**Kick-off memo: two-gripper tool for machine-tending robots**

We sell robot accessories from a catalogue to small machine shops. Customers who load a lathe or mill with a 10 kg collaborative robot now make two trips per part. They want a dual pneumatic gripper tool: one gripper takes out the finished part, the other puts in the blank. The idle gripper and its part must point clear of the chuck.

**Work**
- One gripper holds square blanks, typically 55 mm wide: 8 mm stroke a jaw, 415 N total jaw force at 6 bar.
- The other holds and centres round bar, typically 45 mm: 6 mm stroke a jaw, 740 N.
- Payload is 3.5 kg on either gripper and 5 kg on both together, at 6 m/s² acceleration.
- Each tool connection takes 200 N.
- A threaded G1/4 outlet supplies air for blowing chips away.
- Life is two million grips.

**Fit**
- Robot flange ISO 9409-1-50-4-M6.
- One 8 mm air tube, 6 bar at most.
- Robot tool port: 24 V, 11 W at most, Modbus RTU over RS-485, 8-pin M8 cable. Two 3-pin M8 inputs for the customer's switches.
- With jaws open, the tool stays within 320 mm wide, 210 mm below the flange and 150 mm front to back, cable and tube loops aside.
- Mass 2.0 kg, complete with grippers and fingers.

**Conditions**
- Coolant spray and chips. The part with the electronics must meet IP66.
- Neither a power cut nor a loss of air may drop a part. No jaw may start to move when the robot's stop cuts the power.
- Customers fit it themselves, with the robot in place.

**Business**
- 400 a year.
- Works cost below €1,400, and no more than €15,000 for tooling.

Processes and suppliers are open. Please return a layout with the load cases worked out, and say plainly where a target is not reached.

The designer's answer:

**1. What the loads ask**

A 3.5 kg part lifted at 6 m/s² pulls with 3.5 × (9.8 + 6) = 55.3 N. With friction of 0.3 at the pads, that needs 55.3 / 0.3 = 184 N of total grip. The square-part pads lie 109 mm from their tool face, so the face sees 55 × 0.109 = 6 N m. With 5 kg shared as 3.5 and 1.5 kg, its centre lies 147 mm from the middle of the robot flange: 79 × 0.147 = 12 N m, or about 14 N m with the tool's own weight.

**2. Keep the idle part out of the chuck**

- Side by side, both grippers would enter the chuck area together.
- Back to back, with the same 86 mm valve block and two 9 mm seats between them, the tool is 122 + 110 + 104 = 336 mm long, which is over 320.
- I set the two tool faces at 45° to the flange, 90° apart. Half a turn of the robot's last joint swaps the tools. With jaws open this measures 287 mm wide and 183 mm below the flange.

**3. A light shell round a small valve block**

A solid block with drilled air passages is simple, but the outline is 6,047 mm² and 70 mm deep: 6,047 × 70 × 2.7 g/cm³ = 1.14 kg, over half the mass allowance. So the body is a hollow shell of 6061 with 2.5 mm walls, and a separate 6061 manifold carries the air.

The shell thickens to 9 mm under the tool faces for M4 threads, and to 13 mm at the top corners for M6. The label channel leaves 2.1 mm of upright wall. If one upright took the rated 200 N alone, 38 mm from the tool face's centre, it would see 200 × 38 / (70 × 2.1² / 6) = 148 MPa, a little over half of 6061-T6's yield.

Four M3 screws draw the manifold into the vee behind the tool faces. Its foot comes through the bottom with the G1/4 outlet and the silencer.

**4. Hold the part when power or air fails**

At a power cut, spring-return tool valves would move any jaws that stand at the other end of their stroke. I use four latching 3/2 cartridge valves, two for each gripper, which stay where they were. The blow-off has a normally closed 2/2 valve. A non-return valve in the inlet elbow traps the air if the supply fails while the blow-off is shut; the blow-off draws on the same gallery. For service, the blow-off vents the unit once the supply is shut.

Peak power is 4 × 1.5 W for the tool coils, 2.5 W for the blow-off, 1.9 W for two 40 mA switches and about 0.2 W for logic: 10.6 W.

**5. The square-part gripper: two jaws and an oval piston**

An oval of 44 × 30 mm gives 1,127 mm². A round piston of that area is 38 mm across and would leave 2 mm of wall in the 42 mm wide housing, with no room for switch slots. The oval leaves 6 mm a side.

Closing force is 0.6 × (1,127 − 50) − 55 N of estimated seal drag = 591 N. A 45° wedge hook turns 8 mm of piston travel into 8 mm a jaw. Friction should leave about 425 N at the jaws, which is to be tested. The closed pads are 49 mm apart and the open pads 65 mm, so a 55 mm blank has 5 mm a side to enter.

**6. The round-bar gripper: three jaws and a steeper cam**

Three jaws centre a bar; two flat pads do so in one direction only. A 43 mm piston pulls with 0.6 × (1,452 − 50) − 55 = 786 N. At 45° that is 786 N before friction, too little for 740 N after it. At 37° the piston travels 7.96 mm for 6 mm of jaw, so the ideal force is 786 × 7.96 / 6 = 1,043 N, and I expect about 770 N at the jaws. The pads close to a 39 mm circle and open to 51 mm.

**7. Fingers for two million grips**

The outer finger screw sits under the shank, so a 7.4 mm key hole runs down the finger and notches it. The radial finger then has a section modulus of 36 mm³: 247 N × 36.75 mm / 36 = 252 MPa, and perhaps twice that in the corner. Aluminium 7075 would be lighter but endures only about 150 MPa once anodised. All five fingers are of tempered 42CrMo4.

The pads are TPU. Each pad screw crosses the key hole, so a pad comes off before its finger.

**8. Fitting it under a robot**

The robot coupler goes onto the flange first, and the unit is then lifted onto it. Its four M6 screws stand outside the 63 mm boss, where a key reaches them from above. The dowels lie 5 mm off the middle, so the unit fits one way only.

**9. Water, cables and hoses**

- Both covers seal on 1 mm cord, and the cover screws and sockets have their own rings. A membrane vent releases air that seeps from the valves.
- The data plug is at the front, with its cable rising 30° off the vertical. The air elbow and the switch sockets are at the back.
- Inside, each valve lead has a pin count of its own, and so have the supply lead and the pair of switch leads. A narrower plug can enter a wider header, but never reaches both of its outer pins, which drive the coil, so no lead works another valve. The eight headers take 80 mm of the board's 88 mm top edge.

**10. How the pieces are made**

The €15,000 tooling limit settles this. A die for the body alone would take most of it, and 400 a year would not pay it back.

- **Body, manifold, covers, couplers, housings:** milled 6061, anodised; the three-jaw housing's drum and bore are turned. The gripper housings are hard anodised and their cylinders then polished. The manifold is laser-marked beside its tool-valve holes after anodising. Corners get cutter radii, and passages are straight drillings closed with set screws.
- **Pistons, base plate, bore plug, inlet stem:** milled or turned 6061.
- **Hook, cam, jaws:** 16MnCr5, machined soft, case-hardened, and ground on working faces, with 0.1 mm left for grinding.
- **Fingers:** drilled first, then profiled; nickel-plated.
- **Rod bushes:** turned phosphor bronze.
- **Lids:** laser-cut stainless sheet.
- **Pads and light windows:** small moulds, the only ones needed.
- **Control board:** four layers, etched and populated. **Badge and label:** cut polyester film.
- **Bought:** valves, elbow, silencer, sockets, vent, seals, magnets, dowels and screws.

**11. Assembly and service**

1. Plug the manifold's drillings and screw in the valves.
2. Slide the manifold into the body 12 mm high, lower it into the vee and draw it down.
3. Fit silencer, inlet stem and board, then the back cover. Plug in the leads, then fit the elbow and the front cover.
4. Build each gripper: bush, jaws, hook or cam, lid, piston, closure.
5. Fit tool couplers, grippers, fingers and pads.

With the elbow and both covers off and the leads unplugged, the valves unscrew from the back; the blow-off valve needs the inlet stem out as well.

**12. Check against the brief**

- **Idle tool clear of the chuck:** met; it points 90° away.
- **Strokes and work sizes:** met; 8 and 6 mm, with 55 mm blanks and 45 mm bar inside both ranges.
- **Jaw force:** to be tested; about 425 and 770 N expected. Friction from the finger's lever leaves only about two thirds at the pads. Does the buyer count the 415 and 740 N there? If so, both are missed, and the pistons must grow or the wedge and cam steepen further.
- **Payload:** missed on the square-part gripper as drawn; to be tested on both. About 280 N at the square-part pads against 184 N needed is a factor of 1.5, so smooth or oily parts need a trial. The trade asks for at least 2, or 368 N, so the wedge must steepen from 45° to 35°: 280 / tan 35° = 400 N. That takes 3.4 mm more piston travel, a taller housing and more wear on the guides. The 9 % to spare rests on estimated friction, so the force at the pads must be measured before the new height is settled. On the flange side, 14 N m puts about 150 N on the most loaded M6.
- **200 N a connection:** met; 50 N for each M4 screw at a tool face, 67 N where three of them hold the round-bar gripper, and 148 MPa in the shell's upright.
- **Two million grips:** to be tested, for the radial finger's notch and for wear of guides, seals and valves. If the notch cracks, that finger must be wider than its 10 mm.
- **Envelope:** met; 287 × 183 × 135 mm, within 320 × 210 × 150 mm.
- **Mass:** missed. The parts add up to about 2.3 kg, mostly because of steel jaws and fingers. With 5 kg of work that is still 7.3 kg on a 10 kg robot. I see no cheap way to shed 0.3 kg, as titanium fingers would save only about 0.1 kg: will the buyer take 2.3 kg, and a little more for the taller housing?
- **Flange, tube, G1/4 outlet, M8 connections:** met; four M6 on a 50 mm circle with a 31.5 mm pilot, an elbow for 8 mm tube, a G1/4 thread in the foot, and one 8-pin and two 3-pin M8 sockets.
- **Modbus control:** to be tested, once the controller has its firmware, which isn't in the model.
- **Power:** to be tested. The nominal ratings add up to 10.6 W, but coils that draw 5 % more would use up the margin. The firmware must therefore switch the grippers one after the other, which takes 3 W off the peak.
- **IP66:** to be tested, for the interface only. The grippers' guides are open and need cleaning and grease.
- **No dropped part:** met for a power cut. Missed if the air fails while the blow-off is open, because that empties the trapped air. With the blow-off shut and neither gripper switched, how long the grip holds depends on leakage and is to be tested. Each gripper's two valves need a non-return valve of their own, past the blow-off's branch, and a hand vent for service; both take room in the manifold. Where these parts fit, and how the vents are reached through the closed shell, has to be worked out. The model below has neither them nor the steeper wedge, and both changes hold up its release.
- **No movement at a stop:** met; the latching valves stay put.
- **Fitting by the customer:** met on wrists up to about 90 mm across; a wider one covers the unit's screws. The buyer has to name the robots, as wider wrists need a taller boss on the coupler, so that screws and key go in from the side.
- **Works cost and tooling:** not costed. Prices for all made and bought parts and for assembly have to be added up against €1,400, and those for the three small moulds against €15,000.

One more weak spot: the four tool valves are alike. With like plugs too, a swap of leads would do no electrical harm but work the wrong valve, and a wrong valve can drop a part. The four plugs therefore have 2, 6, 7 and 8 pins. The valves themselves still screw into any of the four holes, so the pin count of its plug is laser-marked on the manifold beside each hole, and a function test follows every valve change, with the jaws empty.

design.py (build123d, millimetres) builds the pieces and their assembly, and ends with product, the parts list, where each made piece names the folder of its shop programs. Its other words: bodies: what moves as one, the first standing still; joins: how the copies of a body hold; joints: a tree, each at 0 in the pose drawn; stops: copies that meet at the end of a range; couples: gears, screws, belts and cables; cables: drawn only; order: each copy with the way it comes from, and how far; show: about six seconds of the product at work; stands: false if it is held, hung or bolted down; mounted: what a wall, door or bench holds; hosted: borne by the machine named in part_of; part_of: the larger machine; yearly: how many are made in a year; spec: the ratings, loads, sizes and flows of such a product; drives: what moves each axis; tools: tool points with their payload. Part 1 of 3:

FILE: design.py
"""A dual pneumatic gripper interface with its couplers, a two-jaw and a three-jaw gripper."""

from math import cos, radians, sin, sqrt, tan

from build123d import *


# ---------------------------------------------------------------- threads, seals and fits
M2_5, M3, M4, M5, M6 = (2.5, 0.45), (3, 0.5), (4, 0.7), (5, 0.8), (6, 1)  # diameter, pitch
M8_FINE, M10_PANEL, M10_FINE, M14_FINE = (8, 1), (10, 0.75), (10, 1), (14, 1)
G1_8, G1_4 = (9.728, 0.907), (13.157, 1.337)  # ISO 228
CLEAR = {M2_5: 2.9, M3: 3.4, M4: 4.5, M6: 6.6}
COUNTERSINK = {M3: 6.9, M4: 9.2}  # for ISO 10642 heads
GROOVE = {1: (1.35, 0.8), 1.5: (2, 1.2), 2: (2.65, 1.75)}  # O-ring cord: groove width, gland depth; the 2 mm rings slide, at 12 % squeeze
PLAY, GUIDE_PLAY = 0.06, 0.09  # on the diameter or width of what slides; hard anodising takes 0.03 of the jaws' play
PRESS, SLIP = 0.02, 0.02  # a hole that holds its dowel is reamed this much under, the mating one this much over
GRIND = 0.1  # what hardened faces carry until they are ground
LEAD, NOSE = 0.4, 0.8  # lead-in chamfers: on bores and guides, and on the ends of jaws and hooks
RING_LEAD, RING_CONE = 0.35, 30  # where an O-ring comes out of a thread, groove or port, the bore is this much wider a side and closes in a cone
RING_RAMP = RING_LEAD / tan(radians(RING_CONE))
AIR_D, PORT_RING, PORT_SEAT_D = 2.5, (3.5, 1.5), 6.3  # tool passages and their face seals, which their seats grip by 0.2
DOWEL_D, DOWEL_L, DOWEL_DEEP = 3, 8, 4.2

# ---------------------------------------------------------------- body
TOP = 160.4  # the robot face above the floor
FACE_X, FACE_Z, FACE_ANGLE = 33.65, 48.64, 45
UPRIGHT, FLAT, CORNER_R, EDGE_R, DEPTH = 25, 20, 6, 2.5, 70
HALF_W, HEIGHT = FACE_X + FACE_Z - UPRIGHT, FACE_X + FACE_Z - FLAT / 2
WALL, SEAT, SEAT_HALF, ROOM_R = 2.5, 9, 21.5, 4.8  # thin wall, the thick seats under the tool faces
SEAT_END, SEAT_GAP, KEEL_X, KEEL_TOP = 24.5, 5, 11.8, 63.3
RAIL_X, RAIL_DEEP, RAIL_BEVEL = 39.5, 13, 2.7  # corner rails for the coupler and cover screws
FACE_THREADS = [(a * x, b * y) for x, y in ((9, 17.7), (17.7, 9)) for a in (1, -1) for b in (1, -1)]
FACE_TAP = 7.05
OUTLETS = [(-12.5, 0), (12.5, 0)]  # A opens, B closes
FLUSH_SCREWS, FLUSH_L, FLUSH_SINK = [(-19.5, 0), (19.5, 0)], 14, 0.25
FLUSH_CONE, FLUSH_HEAD = 6.3, 5.5  # ISO 7046 M3: the cone at the head's top face, and the rim that it is cut back to
FACE_DOWELS, SPARE_HOLES, SPARE_DEEP = [(-22.5, 4.5), (22.5, 4.5)], [(-4, -22.5), (-4, 22.5)], 1.5
TOP_SCREWS, TOP_TAP = [(x, y) for x in (-45, 45) for y in (-25, 25)], 10.1
TOP_DOWELS, TOP_DOWEL_D, TOP_DOWEL_L = [(-45, 5), (45, 5)], 4, 12  # off the middle, so that the unit fits one way only
RECESS_W, RECESS_DOWN, RECESS_DEEP = 13.5, 14.5, 0.4  # a channel with bevelled edges from cover to cover
LABEL, LABEL_T = (68, 11.5), 0.25

# ---------------------------------------------------------------- covers
COVER_T, COVER_BEVEL, SCREW_INSET = 6, 2, 6
COVER_FLOOR, COVER_RIM, COVER_R, SEAL_INSET = 1.6, 3.2, 3.3, 1.5
COVER_SCREWS = [(SCREW_INSET - HALF_W, -SCREW_INSET), (HALF_W - SCREW_INSET, -SCREW_INSET), (0, SCREW_INSET - HEIGHT)]
COVER_BORE, COVER_SINK, COVER_TAP = 8.6, 3.3, 8.4
COVER_GLAND, SCREW_SEAL_SEAT = 0.75, (6.5, 0.8)  # the screws stand inside the rim's seal, so each has an O-ring under its head
SOCKET_AT, SOCKET_HOLE, SOCKET_FACE, SOCKET_SINK = (0, -35), 10.1, 16.6, 0.4
SOCKET_BOSS, SOCKET_BOSS_T = 18.5, 3  # takes a knock on the plug
WINDOW_R, WINDOW_ARC, WINDOW_W, WINDOW_LIP, WINDOW_LIP_T, WINDOW_PLAY = 12.5, 16, 4, 0.9, 1.2, 0.15
PIPE_D, PIPE_L = 3.6, 10.5  # light pipe down to the lamps
BADGE, BADGE_AT, BADGE_DEEP = (31.5, 10), (0, -52.8), 0.3
BADGE_R, BADGE_PLAY = 0.6, 0.3  # the milled recess has round corners
MARKS, MARK_D, MARK_DEEP = [(-52.6, -23), (52.6, -23), (49.4, -26.2)], 2, 0.5  # one dot for face 1, two for face 2
SENSOR_SOCKETS, INLET_BOSS = [(-28, -13.5), (28, -13.5)], 19.5
VENT_AT, VENT_D, MEMBRANE_D, MEMBRANE_T = (0, -52), 4, 10, 0.3  # lets air that seeps from the manifold out of the housing

# ---------------------------------------------------------------- manifold, valves and inlet
FRONT, BACK = -14.5, 17  # the manifold's ends along y
WING_END, WING_TOP, WING_BEVEL, TOWER_X, TOWER_TOP, NOTCH_R = 22.5, 26.5, 3, 7.5, 15.3, 3.3
VALVE_ALONG, VALVE_UNDER, VALVE_DEEP, VALVE_TAP = 10, 19, 29, 4
BLOW_AT, INLET_AT = (0, -37), (0, -22.3)
SUPPLY_Y, EXHAUST_Y, BLOW_Y, GALLERY_D, EXHAUST_D, BLOW_D, INLET_DROP = -8, 6.5, -1, 5, 4.2, 4, 1.5
# A valve's cavity narrows from its thread to its nose, so that each ring passes thread and ports untouched and is squeezed only in its own bore.
# For each bore: its diameter, the depth of the cone that leads into it, and the depth of its ring
CAVITIES = {M10_FINE: [(8.5, 5.6, 7.2), (8, 12.8, 14.5), (7.5, 18.6, 20.7)], M14_FINE: [(12.5, 5.6, 9), (12, 20.1, 21.5)]}
VALVE_PLAY = 0.1
PLUG_L, PLUG_TAP = 6, 7.6  # set screws with sealant close the galleries
HOLLOW_R, HOLLOW_UNDER = 8.7, 5.6  # the seats are hollowed between the outlets
SPACER_ALONG, SPACER_UNDER, SPACER_L, SPACER_TAP, FLUSH_TAP = 18.5, 13, 8, 5.8, 6.1
FOOT_W, FOOT_R, FOOT_BEVEL, FOOT_PROUD, FOOT_PLAY = 19.6, 5, 0.3, 2, 0.1  # leaves the 19 mm sealing face of ISO 16030 round the G1/4 port
FLARE_LOW, FLARE_TOP, FLARE_ANGLE = 65.3, 61, 14  # the window for the foot widens inward, and leads its seal in
FOOT_SEAL = FLARE_LOW + 1.5  # the ring comes down the flare from inside and seats just past its end
BLOW_PORT_Y, BLOW_TAP, SILENCER_Y, SILENCER_L, SILENCER_TAP, SILENCER_DEEP = -4.6, 11, 10, 6, 7.5, 20.5
LIFT = 12  # the manifold slides in this much above its seat
POPPET_STROKE, COIL_L = 1.5, 14
STEM_THREAD, STEM_D, STEM_HEAD_D, STEM_HEAD_L, STEM_L, STEM_BORE, STEM_SEAL_Z = 7, 13, 15, 9, 25, 5, 21
STEM_RELIEF, THREAD_SEAL_SEAT = (8.4, 2), (10.8, 2)  # an O-ring lies in each G1/8 thread's relief
INLET_TAP = STEM_THREAD + 1.5
TUBE_D, ELBOW_OUT, ELBOW_UP = 8, 16, 21  # push-in elbow for 8 mm tube

# ---------------------------------------------------------------- board and plugs
BOARD_T, BOARD_TOP, BOARD_HALF, BOARD_KNEE, BOARD_LOW, BOARD_HOLE = 1.6, 16, 44, 28, 58, 3.2
COIL_HEADERS = {"First opening": -14.9, "First closing": -25.3, "Second opening": 26.1, "Second closing": 13.8}  # in the order of VALVES
BLOW_HEADER, SENSOR_HEADERS, SUPPLY_HEADER = -6.4, [-36.4, 36.4], 3.4
# Each valve's lead, and each other kind of lead, has its own pin count. A header drives its coil through its two outer pins, and a narrower plug cannot reach both
WAYS = {"First opening": 2, "First closing": 8, "Second opening": 7, "Second closing": 6, "Sensor": 3, "Supply": 4, "Blow-off": 5}
HEADER_DOWN, LEAD_DOWN, LEAD_BEND = BOARD_TOP + 0.8, 5.8, 5  # the headers' mouths, and the leads that pass over the board
PLUG_OUT, PLUG_ARM, PLUG_ANGLE, PLUG_BODY_D, CABLE_D = 24, 23.5, 30, 9.8, 4

# ---------------------------------------------------------------- couplers
PLATE, PLATE_T, PLATE_BEVEL, BOSS_D, BOSS_H = (102, 70), 9.5, 2, 63, 7
PILOT_D, PILOT_H, FLANGE_PCD, FLANGE_DOWEL = 31.5, 4, 50, 6  # ISO 9409-1-50-4-M6
PLATE_POCKET, PLATE_POCKET_DEEP, PLATE_BORE, FLANGE_SEAT, FLANGE_SINK_D = (78, 63), 7, 26, 8.5, 11
FLANGE_SCREWS = [(FLANGE_PCD / 2 * cos(radians(a)), FLANGE_PCD / 2 * sin(radians(a))) for a in (45, 135, 225, 315)]
COUPLER2, COUPLER2_T, COUPLER3_T = (64, 46), 11, 9
COUPLER2_MARK = (-3.5, 8)
COUPLER2_SCREWS, COUPLER3_SCREWS = FACE_THREADS[:4], FACE_THREADS[4:]
SINK_D, SINK, CROSS_Z, GRUB_TAP = 8, 5, 4, 3.9  # screw heads, cross drillings and their plugs

# ---------------------------------------------------------------- both grippers; z from the gripper's base, jaws closed
ROD_D, ROD_SINK, ROD_TAP, RECESS_H, RECESS_D = 8, 3, 8.6, 1.2, 15
BUSH_D, BUSH_L, BUSH_HEAD_D, BUSH_HEAD_L, BUSH_PRESS = 12, 3.8, 14, 5, 0.03  # guides the rod; its head hangs into the cylinder
ROD_GROOVE, ROD_SEAL = (2, 1.3), 3.2  # width and gland for 13 % squeeze, and its middle under the bush's shoulder
HUB_D, HUB_T, HUB_GAP = 19, 6.5, 0.5  # a piston is dished round the bush's head; its hub is the stop at both ends
END_GAP, PISTON_PLAY = 0.3, 0.2  # its rim stays clear of the cylinder's ends and wall
HUB_SEAL = 1.4  # under the hub's top, an O-ring keeps the air out of the screw hole
HOOK_T, HOOK_PLAY = 2.5, 0.08
SLOT_D = 4.2  # C-slots for 4 mm cylinder switches
HOOK_GAP, NECK_GAP, LID_GAP = 0.3, 0.25, 0.2  # where faces pass without guiding
SIDE_PLUG_D, SIDE_SPOT_D, SIDE_TAP = 9, 9.6, 4.2
LID_T, LID_TAP, JAW_TAP, SLEEVE_D, SLEEVE_L = 1.21, 4.6, 7.6, 6, 4
SLEEVE_SEAT = SLEEVE_D + 0.03

# ---------------------------------------------------------------- two-jaw gripper
STROKE2, WEDGE2 = 8, 45
TRAVEL2 = STROKE2 / tan(radians(WEDGE2))
LONG2, SHORT2, WIDE2, HIGH2, STEP2, BASE2 = 96, 64, 42, 47.5, 19.5, 4
END_BEVEL2, LOW_BEVEL2, TOP_BEVEL2 = 5, 2, 0.8
OVAL, SPIGOT2, RIM2_T = (44, 30), 4, 5.9
MAGNET_D, MAGNET_T, MAGNET2_AT = 4, 3, (0, -10.4)  # gives 5 mT in the two front slots
BASE2_SEAL, CEILING2 = BASE2 + SPIGOT2 / 2 - 0.1, BASE2 + SPIGOT2 + RIM2_T + 2 * END_GAP + TRAVEL2
PORT2_TOP = BASE2 + SPIGOT2 + RECESS_H  # the spigot's wider seat runs on past port A, so that the piston's ring passes the port untouched
PISTON2_Z = CEILING2 - TRAVEL2 - BUSH_HEAD_L - HUB_T
FLOOR2, FLANGE2_T, FLANGE2_W, NECK2_W = 27, 5, 20, 15
MOUNTS2, MOUNT2_SEAT, MOUNT_SINK_D = [(x, y) for x in (-26, 26) for y in (-16, 16)], 16, 7.6
CROSS2_D, CROSS2_SINK_D, CROSS2_SINK = 4.2, 8, 7
SIDE_PORTS2, SIDE_SPOT2, SPARE2, FEEDS2 = [(-20, 12.5), (20, 12.5)], 0.5, (11.5, 24.6), [(-19, -15), (19, -15)]
SLOT_X, SLOT_Y, SLOT_MOUTH, NOTCH2 = 3.2, 18.7, 2.6, (10.8, 4.5)
END_HOLES2, END_HOLE_D, END_HOLE_DEEP = [(-13.5, 32), (13.5, 32)], 2, 4
UNDER_HOLES2, UNDER_TAP, SPARE_TAP = [(-38, 0), (38, 0)], 4, 3.5  # threads for switch brackets
# Screws and dowels lie off the middle, so that base plate and gripper fit only with their air ports in line
BASE2_SCREWS, BASE2_TAP, DOWELS2 = [(x, y) for x in (-27.5, 27.5) for y in (-7.5, 9)], 6.9, [(-27, 2), (27, 2)]
LID2, LID2_SCREWS = (18, 31), [(x, y) for x in (-6, 6) for y in (-12, 12)]
JAW2_IN, JAW2_OUT, JAW2_PAD, JAW2_TOP, JAW2_SCREWS = 0.5, 41, 9.6, 49, (14.2, 34.2)
HOOK2_W, WEB2_W, HOOK2_H, HOOK2_FOOT = 9, 4, 10.5, 19

# ---------------------------------------------------------------- three-jaw gripper
STROKE3, WEDGE3 = 6, 37
TRAVEL3 = STROKE3 / tan(radians(WEDGE3))
DRUM_D, DRUM_H, ARM_R, ARM_W, ARM_UNDER, HIGH3 = 63, 26, 39, 32, 18.5, 41.5
ARM_CORNER_R, ROOT_R, BLEND_R, TOP_BEVEL3 = 2, 9, 3.3, 0.8
JAW_ANGLES, MOUNT_ANGLES, MOUNT3_R, MOUNT3_SEAT, MOUNT3_NOTCH = (90, 210, 330), (30, 150, 270), 27, 22, (28, 10)
BORE3, RIM3_T, PLUG3_D, PLUG3_T, PLUG3_BOSS = 43, 4.6, 45, 3.4, (26, 5.2)
RING_MAGNET, MAGNET_GAP = (36, 30, 2), 0.15  # gives 5 mT in all three slots, however the piston is turned
CLIP_Z, CLIP_T, CLIP_GROOVE_W, CLIP_GROOVE_D = 3.8, 1.75, 1.85, 47.5  # DIN 472 45, with its edge margin
PLUG3_TOP = CLIP_Z + CLIP_T + PLUG3_T
PLUG3_END_PLAY = 0.2  # under the shoulder of the bore, so that the retaining ring snaps in behind the plug
SHOULDER3 = PLUG3_TOP + PLUG3_END_PLAY
PORT3_Z = PLUG3_TOP - 0.5  # port A opens below the cone that leads the piston's ring in
PORT3_TOP = PORT3_Z + RECESS_H
CEILING3 = PLUG3_TOP + RIM3_T + 2 * END_GAP + TRAVEL3
PISTON3_Z = CEILING3 - TRAVEL3 - BUSH_HEAD_L - HUB_T
CAM_D, WELL_Z = 28, 26  # the well guides the cam's head
WELL_D = CAM_D + GUIDE_PLAY
FLOOR3, RIB3, GUIDE3_W, WAIST3_W, PAD3_W = 26.3, (30.5, 37), 18, 11, 10  # the ribs' flanks are square
FEED3_R, SIDE_ANGLES3, SIDE_Z3, SIDE_SPOT3 = 26.5, (257, 0), 11.4, 1
FEEDS3, DOWEL3_R, DOWEL3_ANGLES = [(-FEED3_R, 0), (FEED3_R, 0)], 27.5, (120, 300)
CHANNEL_W, CHANNEL_R = 6, 30.5  # switch channels under the arms
SLOT3_R, SLOT3_DEEP = 26.7, 24.5  # a C-slot behind each channel holds the switch, and runs on past the magnet's travel
END_HOLES3 = [(-11.5, 26.5), (11.5, 26.5)]
LID3_FLAT, LID3_R, LID3_SCREW_R = 11.2, 19.5, 17
JAW3_TIP, JAW3_IN, JAW3_OUT, JAW3_PAD, JAW3_TOP, JAW3_SCREWS = 2.4, 5.8, 36, 11.8, 44, (16.2, 29.2)
CAM_H, HOOK3_W, WEB3_W, HOOK3_FOOT = 7, 7, 3.4, 9.7

# ---------------------------------------------------------------- fingers; x from the outer face, z from the jaw
FINGER2_L, FINGER2_W, FOOT2_L, HEEL2 = 62, 13, 32.7, (11.5, 17.5)
FINGER3_L, FINGER3_W, FOOT3_L = 57.5, 10, 27.5  # each grip bends a finger where the key hole notches its shank: all five are of tempered steel
FOOT_T, SHANK_T, HEAD_T, HEAD_L, TIP_BEVEL, KEY_HOLE = 7.5, 7.5, 14.5, 26.5, 5, 7.4
FINGER_R = 1.7  # the cutter rounds the inside corners
PAD_L, PAD_T, PAD_R, PAD_PROUD, PAD_SINK_D, PAD_SINK = 23, 5, 18.5, 1.9, 6.2, 2.4

LOW, HIGH = (Align.CENTER, Align.CENTER, Align.MIN), (Align.CENTER, Align.CENTER, Align.MAX)
CUT = Mode.SUBTRACT


# ================================================================ features that many pieces share
def polar(r, angle):
    return r * cos(radians(angle)), r * sin(radians(angle))


def tool_face(side):
    """Tool face 1 (side -1) or 2 (side 1) in the body's coordinates; z points to the gripper."""
    return Location((side * FACE_X, 0, -FACE_Z), (0, side * (180 - FACE_ANGLE), 0))


def slope(along, under, side=1):
    """(x, z) of the place that lies so far up a tool face from its centre, and so far under it."""
    c, s = cos(radians(FACE_ANGLE)), sin(radians(FACE_ANGLE))
    return side * (FACE_X + along * c - under * s), -FACE_Z + along * s + under * c


def facing(at, normal, x_dir):
    return Location(Plane(at, x_dir=x_dir, z_dir=normal))


def level(z, way=1):
    """A face at height z that looks up (1) or down (-1)."""
    return lambda x, y: facing((x, y, z), (0, 0, way), (1, 0, 0))


def end(y, way):
    """A face at y that looks to the back (1) or the front (-1); places on it are (x, z)."""
    return lambda x, z: facing((x, y, z), (0, way, 0), (1, 0, 0))


def radial(angle, r):
    """A face at radius r that looks outward; places on it are (across, z)."""
    return lambda across, z: Rot(0, 0, angle) * facing((r, across, z), (1, 0, 0), (0, 1, 0))


def on_face(side, under=0):
    return lambda x, y: tool_face(side) * Pos(x, y, -under)


def places(face, points):
    return [face(*p) for p in points]


def shape(corners, plane=Plane.XY):
    """A polygon; a third number rounds that corner."""
    with BuildSketch(plane) as sketch:
        Polygon(*[c[:2] for c in corners], align=None)
        for c in corners:
            if len(c) > 2 and c[2]:
                fillet(sketch.vertices().sort_by_distance((c[0], c[1], 0))[0], c[2])
    return sketch.sketch


def both_sides(half):
    return [*half, *[(-c[0], *c[1:]) for c in reversed(half)]]


def bevelled(length, width, bevel):
    x, y = length / 2, width / 2
    return both_sides([(x - bevel, -y), (x, bevel - y), (x, y - bevel), (x - bevel, y)])


def spun(profile):
    """A solid of revolution about z from (radius, z) corners."""
    with BuildPart(mode=Mode.PRIVATE) as solid:
        revolve(shape(profile, Plane.XZ), Axis.Z)
    return solid.part


def core(thread):
    return round(thread[0] - thread[1], 2 if thread[0] < 3 else 1)


def drill_depth(thread, depth):
    return depth + 1.5 * thread[1] + 0.05


def cut_at(spots, profile):
    tool = spun(profile)
    with Locations(*spots):
        add(tool, mode=CUT)


def drilled(spots, d, depth, flat=False):
    cut_at(spots, [(0, 0), (0, -depth - (0 if flat else d / 2 * tan(radians(20)))), (d / 2, -depth), (d / 2, 0)])


def tapped(spots, thread, depth, flat=False):
    r, deep = core(thread) / 2, drill_depth(thread, depth)
    cut_at(spots, [(0, 0), (0, -deep - (0 if flat else r * tan(radians(20)))), (r, -deep), (r, -depth), (thread[0] / 2, -depth), (thread[0] / 2, 0)])


def reamed(spots, d, depth, through=False):
    r = d / 2
    floor = [(0, -depth), (r, -depth)] if through else [(0, -depth - 0.5), (r - 0.1, -depth - 0.5), (r - 0.1, -depth), (r, -depth)]
    cut_at(spots, [(0, 0), *floor, (r, -0.3), (r + 0.3, 0)])


def countersunk(spots, d, head, depth):
    cut_at(spots, [(0, 0), (0, -depth), (d / 2, -depth), (d / 2, (d - head) / 2), (head / 2, 0)])


def hex_socket(flats, top, depth):
    with BuildSketch(Plane.XY.offset(top), mode=Mode.PRIVATE) as sketch:
        RegularPolygon(flats / 2, 6, major_radius=False)
    extrude(sketch.sketch, -depth, mode=CUT)


def port_seats(spots):
    drilled(spots, PORT_SEAT_D, GROOVE[PORT_RING[1]][1], flat=True)


def thread_seal_seat(spot):
    """The seat for the ring in a G1/8 thread's relief, with its lead-in."""
    r, depth = THREAD_SEAL_SEAT[0] / 2, THREAD_SEAL_SEAT[1]
    cut_at([spot], [(0, 0), (0, -depth), (r, -depth), (r, -RING_RAMP), (r + RING_LEAD, 0)])


def oval(inset=0.0, z=0.0):
    with BuildSketch(Plane.XY.offset(z)) as sketch:
        SlotOverall(OVAL[0] - 2 * inset, OVAL[1] - 2 * inset)
    return sketch.sketch


def slab(z, size, r, at=(0, 0)):
    with BuildSketch(Plane.XY.offset(z)) as sketch:
        with Locations(at):
            RectangleRounded(*size, r)
    return sketch.sketch


def guide_mouths(spots, guide):
    """Lead-ins round the ends of a guide; guide: the right half of its outline, (across, z) from the floor up."""
    (x, floor), *steps, (top_x, top) = guide
    sharp = [(x, floor), *steps, (top_x, top + 1)]
    rises = [LEAD if a[0] > b[0] else -LEAD for a, b in zip(steps[::2], steps[1::2]) for _ in "ab"]
    wide = [(x + LEAD, z + rise) for (x, z), rise in zip(sharp, [-LEAD, *rises, 0])]
    funnel = loft([shape(both_sides(sharp), Plane.XY.offset(-LEAD)), shape(both_sides(wide))], ruled=True, mode=Mode.PRIVATE)
    with Locations(*spots):
        add(funnel, mode=CUT)


def top_edges(builder, which=-1):
    return builder.faces().filter_by(Plane.XY).sort_by(Axis.Z)[which].outer_wire().edges()


# ================================================================ the interface
def wedge_outline(inset=0.0, r=EDGE_R):
    """The six-sided front outline, so far inside the body's skin."""
    x, low, reach = HALF_W - inset, HEIGHT - inset, FACE_X + FACE_Z - inset * sqrt(2)
    return both_sides([(reach - low, -low, r), (x, x - reach, r), (x, -inset, CORNER_R - inset)])


def body_room(seats):
    x, reach = HALF_W - WALL, FACE_X + FACE_Z - WALL * sqrt(2)
    rail = [(x, x - reach, ROOM_R), (x, -RAIL_DEEP, ROOM_R), (RAIL_X + RAIL_BEVEL, -RAIL_DEEP), (RAIL_X, RAIL_BEVEL - RAIL_DEEP), (RAIL_X, -WALL, ROOM_R)]
    if not seats:
        return both_sides([(reach - KEEL_TOP, -KEEL_TOP, ROOM_R), *rail])
    keel = [(KEEL_X, -KEEL_TOP, ROOM_R), (KEEL_X, KEEL_X + SEAT * sqrt(2) - FACE_X - FACE_Z)]
    gap = [slope(-SEAT_GAP, SEAT), (*slope(-SEAT_GAP, WALL), ROOM_R), (*slope(SEAT_GAP, WALL), ROOM_R), slope(SEAT_GAP, SEAT)]
    return both_sides([*keel, *gap, slope(SEAT_END, SEAT), (*slope(SEAT_END, WALL), ROOM_R), *rail])


def foot_outline(z, grow=0.0):
    return slab(z, (FOOT_W + 2 * grow, BACK - FRONT + 2 * grow), FOOT_R + grow, (0, (FRONT + BACK) / 2))


FLARE = (FLARE_LOW - FLARE_TOP) * tan(radians(FLARE_ANGLE))


def label_place(side):
    return facing((side * (HALF_W - RECESS_DEEP), 0, -RECESS_DOWN), (side, 0, 0), (0, side, 0))


def tool_faces(points, under=0):
    return [spot for side in (-1, 1) for spot in places(on_face(side, under), points)]


def make_body():
    channel = both_sides([(RECESS_W / 2, 0), (RECESS_W / 2 + RECESS_DEEP, RECESS_DEEP)])
    with BuildPart() as body:
        extrude(shape(wedge_outline(), Plane.XZ), DEPTH / 2, both=True)
        extrude(shape(body_room(True), Plane.XZ), DEPTH / 2, both=True, mode=CUT)
        for way in (-1, 1):
            extrude(shape(body_room(False), Plane.XZ.offset(-way * SEAT_HALF)), DEPTH / 2, dir=(0, way, 0), mode=CUT)
            tapped(places(end(way * DEPTH / 2, way), COVER_SCREWS), M4, COVER_TAP)
            extrude(label_place(way) * shape(channel, Plane.YZ), DEPTH / 2, both=True, mode=CUT)
        extrude(foot_outline(-HEIGHT, FOOT_PLAY), HEIGHT + slope(-SEAT_END, SEAT)[1] + 2, mode=CUT)
        extrude(foot_outline(-FLARE_LOW, FOOT_PLAY), FLARE_LOW - FLARE_TOP, taper=-FLARE_ANGLE, mode=CUT)
        tapped(places(level(0), TOP_SCREWS), M6, TOP_TAP, flat=True)
        reamed(places(level(0), TOP_DOWELS), TOP_DOWEL_D - PRESS, TOP_DOWEL_L / 2 + 0.2)
        tapped(tool_faces(FACE_THREADS), M4, FACE_TAP, flat=True)
        drilled(tool_faces(OUTLETS), AIR_D, SEAT, flat=True)
        countersunk(tool_faces(FLUSH_SCREWS), CLEAR[M3], FLUSH_CONE + 2 * FLUSH_SINK, SEAT)
        reamed(tool_faces(FACE_DOWELS), DOWEL_D + SLIP, DOWEL_DEEP)
        drilled(tool_faces(SPARE_HOLES), DOWEL_D, SPARE_DEEP, flat=True)
    return body.part


# Opening and closing valve of face 1, then of face 2; each lies under its outlet
VALVES = [slope(-side * way * VALVE_ALONG, VALVE_UNDER, side) for side in (-1, 1) for way in (-1, 1)]
SPACERS = [slope(way * SPACER_ALONG, SPACER_UNDER, side) for side in (-1, 1) for way in (-1, 1)]
JUNCTION = FACE_X + FACE_Z - VALVE_UNDER * sqrt(2)  # depth at which the slanted galleries meet
GALLERY_L = slope(WING_END, VALVE_UNDER)[0] * sqrt(2) - GALLERY_D / 2
FOOT_TOP, FOOT_END = FACE_X + FACE_Z - SEAT * sqrt(2) - FOOT_W / 2, HEIGHT + FOOT_PROUD
MAIN_MOUTH = level(-TOWER_TOP)(0, SUPPLY_Y)


def gallery_mouths(y):
    """On the ends of the left and the right wing."""
    return [facing((x, y, z), (side, 0, 1), (0, 1, 0)) for side in (-1, 1) for x, z in [slope(WING_END, VALVE_UNDER, side)]]


def valve_cavities(spots, thread):
    r = core(thread) / 2
    wall = [(thread[0] / 2, 0), (thread[0] / 2, -VALVE_TAP), (r, -VALVE_TAP)]
    for d, depth, _ in CAVITIES[thread]:
        wall += [(r, -depth), (d / 2, -depth - (r - d / 2) / tan(radians(RING_CONE)))]
        r = d / 2
    cut_at(spots, [(0, 0), *wall, (r, -VALVE_DEEP), (r - 0.1, -VALVE_DEEP), (r - 0.1, -VALVE_DEEP - 0.5), (0, -VALVE_DEEP - 0.5)])


def make_manifold():
    """Holds the five cartridge valves; its foot stands out of the bottom flat, with the G1/4 blow-off port and the silencer."""
    wing = [(FOOT_W / 2, -FOOT_TOP), slope(WING_END, SEAT), slope(WING_END, WING_TOP - WING_BEVEL), slope(WING_END - WING_BEVEL, WING_TOP)]
    tower = [(TOWER_X, TOWER_X + WING_TOP * sqrt(2) - FACE_X - FACE_Z, NOTCH_R), (TOWER_X, -TOWER_TOP, NOTCH_R)]
    width, gland = GROOVE[1]
    back, foot = end(BACK, 1), level(-FOOT_END, -1)
    with BuildPart() as manifold:
        extrude(shape(both_sides([*wing, *tower]), Plane.XZ.offset(-FRONT)), BACK - FRONT, dir=(0, 1, 0))
        with Locations(*places(end(BACK, 1), [slope(0, HOLLOW_UNDER, side) for side in (-1, 1)])):
            Cylinder(HOLLOW_R, BACK - FRONT, align=HIGH, mode=CUT)
        extrude(foot_outline(-FOOT_END), FOOT_END - FOOT_TOP)
        chamfer(top_edges(manifold, 0), FOOT_BEVEL)
        extrude(foot_outline(-FOOT_SEAL, 1) - foot_outline(-FOOT_SEAL, FOOT_PLAY - gland), width / 2, both=True, mode=CUT)
        valve_cavities(places(back, VALVES), M10_FINE)
        valve_cavities([back(*BLOW_AT)], M14_FINE)
        tapped([back(*INLET_AT)], G1_8, INLET_TAP, flat=True)
        thread_seal_seat(back(*INLET_AT))
        drilled([back(0, INLET_AT[1] - INLET_DROP)], GALLERY_D, BACK - SUPPLY_Y + 1)
        drilled([MAIN_MOUTH], GALLERY_D, JUNCTION - TOWER_TOP)
        drilled(gallery_mouths(SUPPLY_Y), GALLERY_D, GALLERY_L)
        drilled([MAIN_MOUTH, *gallery_mouths(SUPPLY_Y)], M6[0], PLUG_TAP, flat=True)
        drilled(gallery_mouths(EXHAUST_Y), EXHAUST_D, GALLERY_L)
        drilled(gallery_mouths(EXHAUST_Y), M5[0], PLUG_TAP, flat=True)
        drilled(tool_faces(OUTLETS, SEAT), AIR_D, VALVE_UNDER - SEAT - 1.5)
        port_seats(tool_faces(OUTLETS, SEAT))
        tapped(tool_faces(FLUSH_SCREWS, SEAT), M3, FLUSH_TAP)
        tapped([foot(0, BLOW_PORT_Y)], G1_4, BLOW_TAP, flat=True)
        drilled([foot(0, BLOW_Y)], BLOW_D, FOOT_END + BLOW_AT[1] - 3)
        tapped([foot(0, SILENCER_Y)], G1_8, SILENCER_TAP, flat=True)
        drilled([foot(0, SILENCER_Y)], core(G1_8), SILENCER_DEEP, flat=True)
        tapped(places(end(FRONT, -1), SPACERS), M3, SPACER_TAP)
    return manifold.part


def cover_pocket():
    x, reach, boss = HALF_W - COVER_RIM, FACE_X + FACE_Z - COVER_RIM * sqrt(2), 2 * SCREW_INSET - 0.3
    return shape(both_sides([(reach - HEIGHT + boss, boss - HEIGHT, COVER_R), (x, x - reach, COVER_R), (x, -boss, COVER_R), (HALF_W - boss, -boss, COVER_R), (HALF_W - boss, -COVER_RIM, COVER_R)]))


def seal_line(grow=0.0):
    return shape(wedge_outline(SEAL_INSET - grow, 2 + grow))


def cover_blank(sockets, side):
    """What both covers share. z = 0 lies on the body; side mirrors the face marks."""
    width = GROOVE[1][0]
    outside = level(COVER_T)
    with BuildPart(mode=Mode.PRIVATE) as cover:
        extrude(shape(wedge_outline()), COVER_T, dir=(0, 0, 1))
        chamfer(top_edges(cover), COVER_BEVEL)
        extrude(cover_pocket(), COVER_T - COVER_FLOOR, dir=(0, 0, 1), mode=CUT)
        extrude(seal_line(width / 2) - seal_line(-width / 2), COVER_GLAND, dir=(0, 0, 1), mode=CUT)
        drilled(places(outside, COVER_SCREWS), COVER_BORE, COVER_SINK, flat=True)
        drilled(places(outside, COVER_SCREWS), CLEAR[M4], COVER_T)
        drilled(places(level(COVER_T - COVER_SINK), COVER_SCREWS), *SCREW_SEAL_SEAT, flat=True)
        drilled(places(outside, sockets), SOCKET_HOLE, COVER_T)
        drilled([outside(side * x, y) for x, y in MARKS], MARK_D, MARK_DEEP, flat=True)
    return cover.part


def window_outline(grow=0.0, z=0.0):
    """An arc-shaped slot that is concentric with the socket, drawn about its own middle."""
    with BuildSketch(Plane.XY.offset(z)) as sketch:
        with BuildLine(mode=Mode.PRIVATE):
            arc = CenterArc((-WINDOW_R, 0), WINDOW_R, -WINDOW_ARC / 2, WINDOW_ARC)
        SlotArc(arc, WINDOW_W + 2 * grow)
    return sketch.sketch


WINDOWS = [Pos(*SOCKET_AT, COVER_T - COVER_FLOOR) * Rot(0, 0, angle) * Pos(WINDOW_R, 0, 0) for angle in (180, 0)]


def badge_recess():
    return slab(COVER_T, [size + 2 * BADGE_PLAY for size in BADGE], BADGE_R + BADGE_PLAY, BADGE_AT)


def make_front_cover():
    with BuildPart() as cover:
        add(cover_blank([SOCKET_AT], 1))
        with Locations((*SOCKET_AT, COVER_T)):
            Cylinder(SOCKET_BOSS / 2, SOCKET_BOSS_T, align=HIGH)
            Cone(SOCKET_FACE / 2, SOCKET_FACE / 2 + SOCKET_SINK, SOCKET_SINK, align=HIGH, mode=CUT)
            Hole(SOCKET_HOLE / 2)
        for window in WINDOWS:
            extrude(window * window_outline(), COVER_FLOOR, dir=(0, 0, 1), mode=CUT)
        extrude(badge_recess(), -BADGE_DEEP, mode=CUT)
    return cover.part


def make_back_cover():
    with BuildPart() as cover:
        add(cover_blank(SENSOR_SOCKETS, -1))
        with Locations(INLET_AT):
            Cylinder(INLET_BOSS / 2, COVER_T - COVER_FLOOR, align=LOW)
        reamed([level(0, -1)(*INLET_AT)], STEM_HEAD_D, COVER_T, through=True)
        drilled([level(COVER_T)(*VENT_AT)], VENT_D, COVER_T)
    return cover.part


def make_light_window():
    with BuildPart() as window:
        extrude(window_outline(-WINDOW_PLAY), COVER_FLOOR, dir=(0, 0, 1))
        extrude(window_outline(WINDOW_LIP), WINDOW_LIP_T, dir=(0, 0, -1))
        with Locations((0, 0, -WINDOW_LIP_T)):
            Cone(PIPE_D / 2 - PIPE_L * tan(radians(1.5)), PIPE_D / 2, PIPE_L, align=HIGH)
    return window.part


def make_badge():
    with BuildPart() as badge:
        extrude(slab(0, BADGE, BADGE_R), LABEL_T)
    return badge.part


def make_rating_label():
    with BuildPart() as label:
        extrude(slab(0, LABEL, 1), LABEL_T)
    return label.part


BOARD_OUTLINE = both_sides([(BOARD_HALF + BOARD_KNEE - BOARD_LOW, -BOARD_LOW), (BOARD_HALF, -BOARD_KNEE), (BOARD_HALF, -BOARD_TOP)])


def make_board():
    with BuildPart() as board:
        extrude(shape(BOARD_OUTLINE), BOARD_T, dir=(0, 0, 1))
        drilled(places(level(BOARD_T), SPACERS), BOARD_HOLE, BOARD_T)
    return board.part


def make_inlet_stem():
    """Leads the inlet through the back cover: G1/8 at both ends, and a 5 mm key fits its bore. z = 0 bears on the manifold."""
    width, gland = GROOVE[1.5]
    r, head, neck = G1_8[0] / 2, (STEM_HEAD_D - PLAY) / 2, STEM_RELIEF[0] / 2
    groove = [(head, STEM_SEAL_Z - width / 2), (STEM_HEAD_D / 2 - gland, STEM_SEAL_Z - width / 2), (STEM_HEAD_D / 2 - gland, STEM_SEAL_Z + width / 2), (head, STEM_SEAL_Z + width / 2)]
    with BuildPart() as stem:
        add(spun([(0, -STEM_THREAD), (r - 0.7, -STEM_THREAD), (r, 0.7 - STEM_THREAD), (r, -STEM_RELIEF[1]), (neck, -STEM_RELIEF[1]), (neck, 0), (STEM_D / 2, 0),
                  (STEM_D / 2, STEM_L - STEM_HEAD_L - 1), (head, STEM_L - STEM_HEAD_L), *groove, (head, STEM_L - LEAD), (head - LEAD, STEM_L), (0, STEM_L)]))
        drilled([Pos(0, 0, STEM_L)], STEM_BORE, STEM_L + STEM_THREAD)
        tapped([Pos(0, 0, STEM_L)], G1_8, INLET_TAP)
        thread_seal_seat(Pos(0, 0, STEM_L))
        hex_socket(STEM_BORE, STEM_L, STEM_L + STEM_THREAD)
    return stem.part


# ================================================================ couplers
def make_robot_coupler():
    top, under = PLATE_T + BOSS_H, level(0, -1)
    with BuildPart() as coupler:
        extrude(shape(bevelled(*PLATE, PLATE_BEVEL)), PLATE_T, dir=(0, 0, 1))
        Cylinder(BOSS_D / 2, top, align=LOW)
        Cylinder((PILOT_D - 0.03) / 2, top + PILOT_H, align=LOW)
        chamfer(top_edges(coupler), 2 * LEAD)
        extrude(slab(0, PLATE_POCKET, 6.5), PLATE_POCKET_DEEP, mode=CUT)
        Hole(PLATE_BORE / 2)
        drilled(places(under, FLANGE_SCREWS), FLANGE_SINK_D, FLANGE_SEAT, flat=True)
        drilled(places(under, FLANGE_SCREWS + TOP_SCREWS), CLEAR[M6], top)
        reamed(places(under, TOP_DOWELS), TOP_DOWEL_D + SLIP, TOP_DOWEL_L / 2 + 0.2)
        reamed([level(top)(0, FLANGE_PCD / 2)], FLANGE_DOWEL - PRESS, 6)
    return coupler.part


def coupler_holes(thick, screws, mounts, dowels, feeds):
    """What both tool couplers have: screws into the tool face, threads and dowels for the gripper, and sealed ports."""
    under, over = level(0, -1), level(thick)
    drilled(places(over, screws), SINK_D, SINK, flat=True)
    drilled(places(over, screws), CLEAR[M4], thick)
    drilled(places(over, mounts), M4[0], thick)
    reamed([*places(under, FACE_DOWELS), *places(over, dowels)], DOWEL_D - PRESS, DOWEL_DEEP)
    port_seats([*places(under, OUTLETS), *places(over, feeds)])
    drilled(places(under, OUTLETS), AIR_D, CROSS_Z + 0.5)
    drilled(places(over, feeds), AIR_D, thick - CROSS_Z + 0.5)


ALONG2 = [radial(angle, COUPLER2[0] / 2)(0, CROSS_Z) for angle in (180, 0)]
ACROSS2 = [end(-COUPLER2[1] / 2, -1)(x, CROSS_Z) for x, _ in FEEDS2]
ALONG3 = [radial(angle, DRUM_D / 2)(0, CROSS_Z) for angle in (180, 0)]
MOUNTS3, DOWELS3 = [polar(MOUNT3_R, a) for a in MOUNT_ANGLES], [polar(DOWEL3_R, a) for a in DOWEL3_ANGLES]


def make_two_jaw_coupler():
    with BuildPart() as coupler:
        extrude(shape(bevelled(*COUPLER2, LOW_BEVEL2)), COUPLER2_T, dir=(0, 0, 1))
        coupler_holes(COUPLER2_T, COUPLER2_SCREWS, MOUNTS2, DOWELS2, FEEDS2)
        drilled(ALONG2, AIR_D, COUPLER2[0] / 2 - OUTLETS[1][0] + 0.5)
        drilled(ACROSS2, AIR_D, COUPLER2[1] / 2 + 0.5)
        drilled(ALONG2 + ACROSS2, M3[0], GRUB_TAP, flat=True)
        drilled([end(-COUPLER2[1] / 2, -1)(*COUPLER2_MARK)], AIR_D, 1)
    return coupler.part


def make_three_jaw_coupler():
    with BuildPart() as coupler:
        Cylinder(DRUM_D / 2, COUPLER3_T, align=LOW)
        coupler_holes(COUPLER3_T, COUPLER3_SCREWS, MOUNTS3, DOWELS3, FEEDS3)
        drilled(ALONG3, AIR_D, DRUM_D / 2 - OUTLETS[1][0] + 0.5)
        drilled(ALONG3, M3[0], GRUB_TAP, flat=True)
    return coupler.part


# ================================================================ what the grippers share
def incline(foot, base, angle, out=0.0):
    """x against z on the wedge plane that meets z = base at x = foot, moved outward by out."""
    return lambda z: foot - (z - base) * tan(radians(angle)) + out / cos(radians(angle))


def slant(plane, z, angle):
    """A place on a wedge plane at height z, looking outward and up; its x runs down the slope."""
    return Pos(plane(z), 0, z) * Rot(0, 90 - angle, 0)


def band(inner, outer, low, high):
    return shape([(inner(low), low), (outer(low), low), (outer(high), high), (inner(high), high)], Plane.XZ)


def side_ports(spots, spot_deep):
    drilled(spots, SIDE_SPOT_D, spot_deep, flat=True)
    tapped([s * Pos(0, 0, -spot_deep) for s in spots], M5, SIDE_TAP, flat=True)


def bush_seat(ceiling, floor):
    reamed([level(ceiling, -1)(0, 0)], BUSH_D, floor - ceiling, through=True)


def make_rod_bush():
    """Pressed in from the cylinder, whose air holds it on its shoulder at z = 0. The rod's seal lies in the head, behind the bearing land."""
    width, gland = ROD_GROOVE
    bore, shank, head, root = (ROD_D + PLAY / 2) / 2, (BUSH_D + BUSH_PRESS) / 2, BUSH_HEAD_D / 2, ROD_D / 2 + gland
    groove = [(bore, width / 2 - ROD_SEAL), (root, width / 2 - ROD_SEAL), (root, -width / 2 - ROD_SEAL), (bore, -width / 2 - ROD_SEAL)]
    with BuildPart() as bush:
        add(spun([(bore, -BUSH_HEAD_L), (head - LEAD, -BUSH_HEAD_L), (head, LEAD - BUSH_HEAD_L), (head, 0), (shank, 0), (shank, BUSH_L - LEAD), (shank - LEAD, BUSH_L),
                  (bore + LEAD, BUSH_L), (bore, BUSH_L - LEAD), *groove]))
    return bush.part


def port_recesses(centres, floor, ceiling):
    """Crescents that join passage A to the room under the piston, and B to the room above it."""
    with Locations((*centres[0], floor), (*centres[1], ceiling - RECESS_H)):
        Cylinder(RECESS_D / 2, RECESS_H, align=LOW, mode=CUT)


RIM_TOP = HUB_T + BUSH_HEAD_L - END_GAP  # from the underside of a piston's hub
DISH_D, HUB_WELL_D = BUSH_HEAD_D + 2 * HUB_GAP, HUB_D + 2 * HUB_GAP


def piston_hub(rim):
    """The hub under a rim of that thickness, with the dish for the bush and the seat for the rod."""
    add(spun([(0, 0), (HUB_D / 2 - LEAD, 0), (HUB_D / 2, LEAD), (HUB_D / 2, RIM_TOP - rim), (0, RIM_TOP - rim)]))
    drilled([Pos(0, 0, RIM_TOP)], DISH_D, RIM_TOP - HUB_T, flat=True)
    reamed([Pos(0, 0, HUB_T)], ROD_D, ROD_SINK, through=True)
    with Locations((0, 0, HUB_T - HUB_SEAL)):
        Cylinder(ROD_D / 2 + GROOVE[1][1], GROOVE[1][0], mode=CUT)
    countersunk([level(0, -1)(0, 0)], CLEAR[M4], COUNTERSINK[M4], HUB_T)


def rod(low, high, stock):
    r = (ROD_D - PLAY / 2) / 2 + stock
    add(spun([(0, low), (r - LEAD - stock, low), (r, low + LEAD + stock), (r, high), (0, high)]))
    tapped([level(low, -1)(0, 0)], M4, ROD_TAP)


def finger_seats(top, screws):
    spots = [Pos(x, 0, top) for x in screws]
    tapped(spots, M4, JAW_TAP)
    reamed(spots, SLEEVE_SEAT, SLEEVE_L / 2 + 0.1, through=True)


# ================================================================ two-jaw gripper
RECESS2_ANGLES = (66, 114)  # from each feed to the middle of its crescent, clear of the screw holes
RECESSES2 = [tuple(Vector(feed) + Vector(polar(RECESS_D / 2, angle)))[:2] for feed, angle in zip(FEEDS2, RECESS2_ANGLES)]
FEED2_TOPS = (SIDE_PORTS2[0][1], CEILING2)
SLOTS2 = [(x * SLOT_X, y * SLOT_Y) for x in (-1, 1) for y in (-1, 1)]
CROSS2 = [(x, STEP2) for x, _ in MOUNTS2[::2]]
GUIDE2 = [(FLANGE2_W / 2, FLOOR2), (FLANGE2_W / 2, FLOOR2 + FLANGE2_T), (NECK2_W / 2, FLOOR2 + FLANGE2_T), (NECK2_W / 2, HIGH2)]
ENDS2 = [radial(angle, LONG2 / 2) for angle in (0, 180)]


def make_two_jaw_housing():
    under, over, front = level(BASE2, -1), level(HIGH2), end(-WIDE2 / 2, -1)
    with BuildPart() as housing:
        extrude(shape(bevelled(SHORT2, WIDE2, LOW_BEVEL2), Plane.XY.offset(BASE2)), STEP2 - BASE2, dir=(0, 0, 1))
        extrude(shape(bevelled(LONG2, WIDE2, END_BEVEL2), Plane.XY.offset(STEP2)), HIGH2 - STEP2, dir=(0, 0, 1))
        chamfer(top_edges(housing), TOP_BEVEL2)
        extrude(shape(both_sides(GUIDE2), Plane.YZ), LONG2 / 2, both=True, mode=CUT)  # T-guide
        guide_mouths([face(0, 0) for face in ENDS2], GUIDE2)
        drilled([spot for face in ENDS2 for spot in places(face, END_HOLES2)], END_HOLE_D, END_HOLE_DEEP)
        extrude(oval(0, BASE2), CEILING2 - BASE2, mode=CUT)
        extrude(oval(-RING_LEAD, BASE2), PORT2_TOP - BASE2, mode=CUT)
        extrude(oval(-RING_LEAD, PORT2_TOP), RING_RAMP, taper=RING_CONE, mode=CUT)
        chamfer(housing.faces().sort_by(Axis.Z)[0].inner_wires()[0].edges(), LEAD)
        bush_seat(CEILING2, FLOOR2)
        port_recesses(RECESSES2, BASE2 + SPIGOT2, CEILING2)
        for feed, top in zip(FEEDS2, FEED2_TOPS):
            drilled([under(*feed)], AIR_D, top - BASE2)
        side_ports(places(front, SIDE_PORTS2), SIDE_SPOT2)
        tapped([front(*SPARE2)], M5, SPARE_TAP, flat=True)
        drilled(places(over, MOUNTS2), MOUNT_SINK_D, HIGH2 - MOUNT2_SEAT, flat=True)
        drilled(places(under, MOUNTS2), CLEAR[M4], MOUNT2_SEAT)
        drilled(places(front, CROSS2), CROSS2_D, WIDE2)
        drilled(places(front, CROSS2) + places(end(WIDE2 / 2, 1), CROSS2), CROSS2_SINK_D, CROSS2_SINK, flat=True)
        drilled(places(over, SLOTS2), SLOT_D, HIGH2)
        with Locations(*[(x, y * (1 + SLOT_D / 2 / SLOT_Y), 0) for x, y in SLOTS2]):
            Box(SLOT_MOUTH, SLOT_D, HIGH2, align=LOW, mode=CUT)
        tapped(places(under, BASE2_SCREWS), M3, BASE2_TAP)
        tapped(places(level(STEP2, -1), UNDER_HOLES2), M3, UNDER_TAP)
        tapped(places(over, LID2_SCREWS), M2_5, LID_TAP)
    return housing.part

def make_base_plate():
    width, gland = GROOVE[1.5]
    under = level(0, -1)
    with BuildPart() as plate:
        extrude(shape(bevelled(SHORT2, WIDE2, LOW_BEVEL2)), BASE2, dir=(0, 0, 1))
        for way in (-1, 1):
            extrude(slab(0, (NOTCH2[0], 2 * NOTCH2[1]), 2.1, (0, way * WIDE2 / 2)), BASE2, mode=CUT)
        extrude(oval(PLAY - RING_LEAD, BASE2), SPIGOT2)
        chamfer(top_edges(plate), LEAD)
        extrude(oval(-1, BASE2_SEAL) - oval(gland - RING_LEAD, BASE2_SEAL), width / 2, both=True, mode=CUT)
        drilled(places(under, MOUNTS2), CLEAR[M4], BASE2)
        countersunk(places(under, BASE2_SCREWS), CLEAR[M3], COUNTERSINK[M3], BASE2)
        reamed(places(under, DOWELS2), DOWEL_D + SLIP, BASE2, through=True)
        drilled([Pos(0, 0, BASE2 + SPIGOT2)], HUB_WELL_D, BASE2 + SPIGOT2 - PISTON2_Z, flat=True)
        drilled(places(under, FEEDS2), AIR_D, BASE2)
        port_seats(places(level(BASE2), FEEDS2))
    return plate.part


def make_oval_piston():
    width, gland = GROOVE[2]
    with BuildPart() as piston:
        extrude(oval(PISTON_PLAY / 2, RIM_TOP - RIM2_T), RIM2_T)
        chamfer([*top_edges(piston), *top_edges(piston, 0)], LEAD)
        extrude(oval(-1, RIM_TOP - RIM2_T / 2) - oval(gland, RIM_TOP - RIM2_T / 2), width / 2, both=True, mode=CUT)
        piston_hub(RIM2_T)
        drilled([Pos(*MAGNET2_AT, RIM_TOP)], MAGNET_D + 0.1, MAGNET_T, flat=True)
    return piston.part


HOOK2_Z = FLOOR2 + LID_GAP
ROD2_Z = PISTON2_Z + HUB_T - ROD_SINK


def wedge2(out):
    return incline(HOOK2_FOOT, HOOK2_Z, WEDGE2, out)


def make_wedge_hook(stock=0.0):
    """Two slanted T-heads on a rod. stock: what the ground faces carry before hardening."""
    top, back = HOOK2_Z + HOOK2_H, wedge2(stock)
    toe = HOOK2_Z + 1
    inner, outer = wedge2(-2 * HOOK_T - HOOK_PLAY - NECK_GAP), wedge2(-HOOK_T - stock)
    with BuildPart() as wedge:
        extrude(shape(both_sides([(wedge2(0)(toe), HOOK2_Z), (wedge2(0)(toe), toe + stock * sqrt(2)), (back(top), top)]), Plane.XZ), HOOK2_W / 2, both=True)
        extrude(shape(bevelled(2 * wedge2(0)(toe), HOOK2_W, NOSE)), top, dir=(0, 0, 1), mode=Mode.INTERSECT)  # lead-ins of the T-heads
        with Locations(*[Rot(0, 0, a) * Pos(0, y * (WEB2_W / 2 + HOOK2_W / 2), 0) for a in (0, 180) for y in (1, -1)]):
            add(extrude(band(inner, outer, HOOK2_Z, top), HOOK2_W / 2, both=True, mode=Mode.PRIVATE), mode=CUT)
        rod(ROD2_Z, HOOK2_Z, stock)
    return wedge.part


def jaw_plan(half):
    """A jaw seen from above, from the corners on one side of it."""
    return shape([*half, *[(x, -y) for x, y in reversed(half)]])


def parallel_jaw_plan(stock=0.0):
    """Neck and flange each begin with a lead-in."""
    wide, neck = (FLANGE2_W - GUIDE_PLAY) / 2 + stock, NECK2_W / 2 - NECK_GAP
    x = wedge2(-2 * HOOK_T - HOOK_PLAY)(FLOOR2 + FLANGE2_T) + NOSE
    return jaw_plan([(JAW2_IN, neck - NOSE), (JAW2_IN + NOSE, neck), (x + neck - wide, neck), (x, wide), (JAW2_OUT, wide)])


def make_parallel_jaw(stock=0.0):
    wide, neck = (FLANGE2_W - GUIDE_PLAY) / 2 + stock, NECK2_W / 2 - NECK_GAP
    low, shoulder, top = FLOOR2 + GUIDE_PLAY / 2 - stock, FLOOR2 + FLANGE2_T - GUIDE_PLAY / 2 + stock, HIGH2 - LID_GAP
    lip = wedge2(-2 * HOOK_T - HOOK_PLAY)
    nose = HOOK2_Z + (lip(HOOK2_Z) - JAW2_IN) / tan(radians(WEDGE2))
    flank = [(lip(low), low), (JAW2_OUT, low), (JAW2_OUT, JAW2_TOP), (JAW2_PAD, JAW2_TOP), (JAW2_PAD, top), (JAW2_IN, top), (JAW2_IN, nose)]
    with BuildPart() as jaw:
        extrude(shape(both_sides([(wide, low), (wide, shoulder), (neck, shoulder), (neck, JAW2_TOP)]), Plane.YZ), JAW2_OUT, dir=(1, 0, 0))
        extrude(shape(flank, Plane.XZ), FLANGE2_W, both=True, mode=Mode.INTERSECT)
        extrude(parallel_jaw_plan(stock), JAW2_TOP, dir=(0, 0, 1), mode=Mode.INTERSECT)
        extrude(band(wedge2(stock - HOOK_T - HOOK_PLAY), wedge2(HOOK_PLAY), 0, JAW2_TOP), (HOOK2_W + HOOK_GAP) / 2, both=True, mode=CUT)
        extrude(band(wedge2(-3 * HOOK_T), wedge2(0), 0, JAW2_TOP), (WEB2_W + HOOK_GAP) / 2, both=True, mode=CUT)
        finger_seats(JAW2_TOP, JAW2_SCREWS)
    return jaw.part


def make_two_jaw_lid():
    with BuildPart() as lid:
        extrude(slab(0, LID2, 2), LID_T)
        drilled(places(level(LID_T), LID2_SCREWS), CLEAR[M2_5], LID_T)
    return lid.part


# ================================================================ three-jaw gripper
def star_outline(z):
    root = ARM_W / 2 / sin(radians(60))
    corners = []
    for angle in JAW_ANGLES:
        corners += [(*tuple(Vector(ARM_R, way * ARM_W / 2).rotate(Axis.Z, angle))[:2], ARM_CORNER_R) for way in (-1, 1)] + [(*polar(root, angle + 60), ROOT_R)]
    return shape(corners, Plane.XY.offset(z))


def collar_outline(z):
    """Where the arms grow out of the drum."""
    with BuildSketch(Plane.XY.offset(z)) as collar:
        add(star_outline(0))
        Circle(DRUM_D / 2)
        fillet([v for v in collar.vertices() if abs(Vector(v).length - DRUM_D / 2) < 0.01 and abs(v.Y) > 0.01], BLEND_R)
    return collar.sketch


def trough(r, width, z):
    """A round-ended notch along x, open to the outside."""
    with BuildSketch(Plane.XY.offset(z)) as sketch:
        with Locations((r + width / 2, 0)):
            SlotOverall(2 * width, width)
    return sketch.sketch


RECESSES3 = [(way * (FEED3_R - RECESS_D / 2 + 0.5), 0) for way in (-1, 1)]
FEED3_TOPS = (PORT3_TOP, CEILING3)
SIDE_PORTS3 = [radial(angle, DRUM_D / 2)(0, SIDE_Z3) for angle in SIDE_ANGLES3]
LID3_SCREWS = [polar(LID3_SCREW_R, a) for a in MOUNT_ANGLES]
# From the shoulder of the bore, under the cone for the piston's ring, slanting up into the front side port
LINK3 = Rot(0, 0, SIDE_ANGLES3[0]) * facing((BORE3 / 2 - 0.6, 0, PLUG3_TOP - 0.8), (-3, 0, -2), (0, 1, 0))
LINK3_D, LINK3_L = 1.5, 6
GUIDE3 = [(GUIDE3_W / 2, FLOOR3), (GUIDE3_W / 2, RIB3[0]), (WAIST3_W / 2, RIB3[0]), (WAIST3_W / 2, RIB3[1]), (GUIDE3_W / 2, RIB3[1]), (GUIDE3_W / 2, HIGH3)]
ENDS3, SLOTS3 = [radial(angle, ARM_R) for angle in JAW_ANGLES], [polar(SLOT3_R, angle) for angle in JAW_ANGLES]
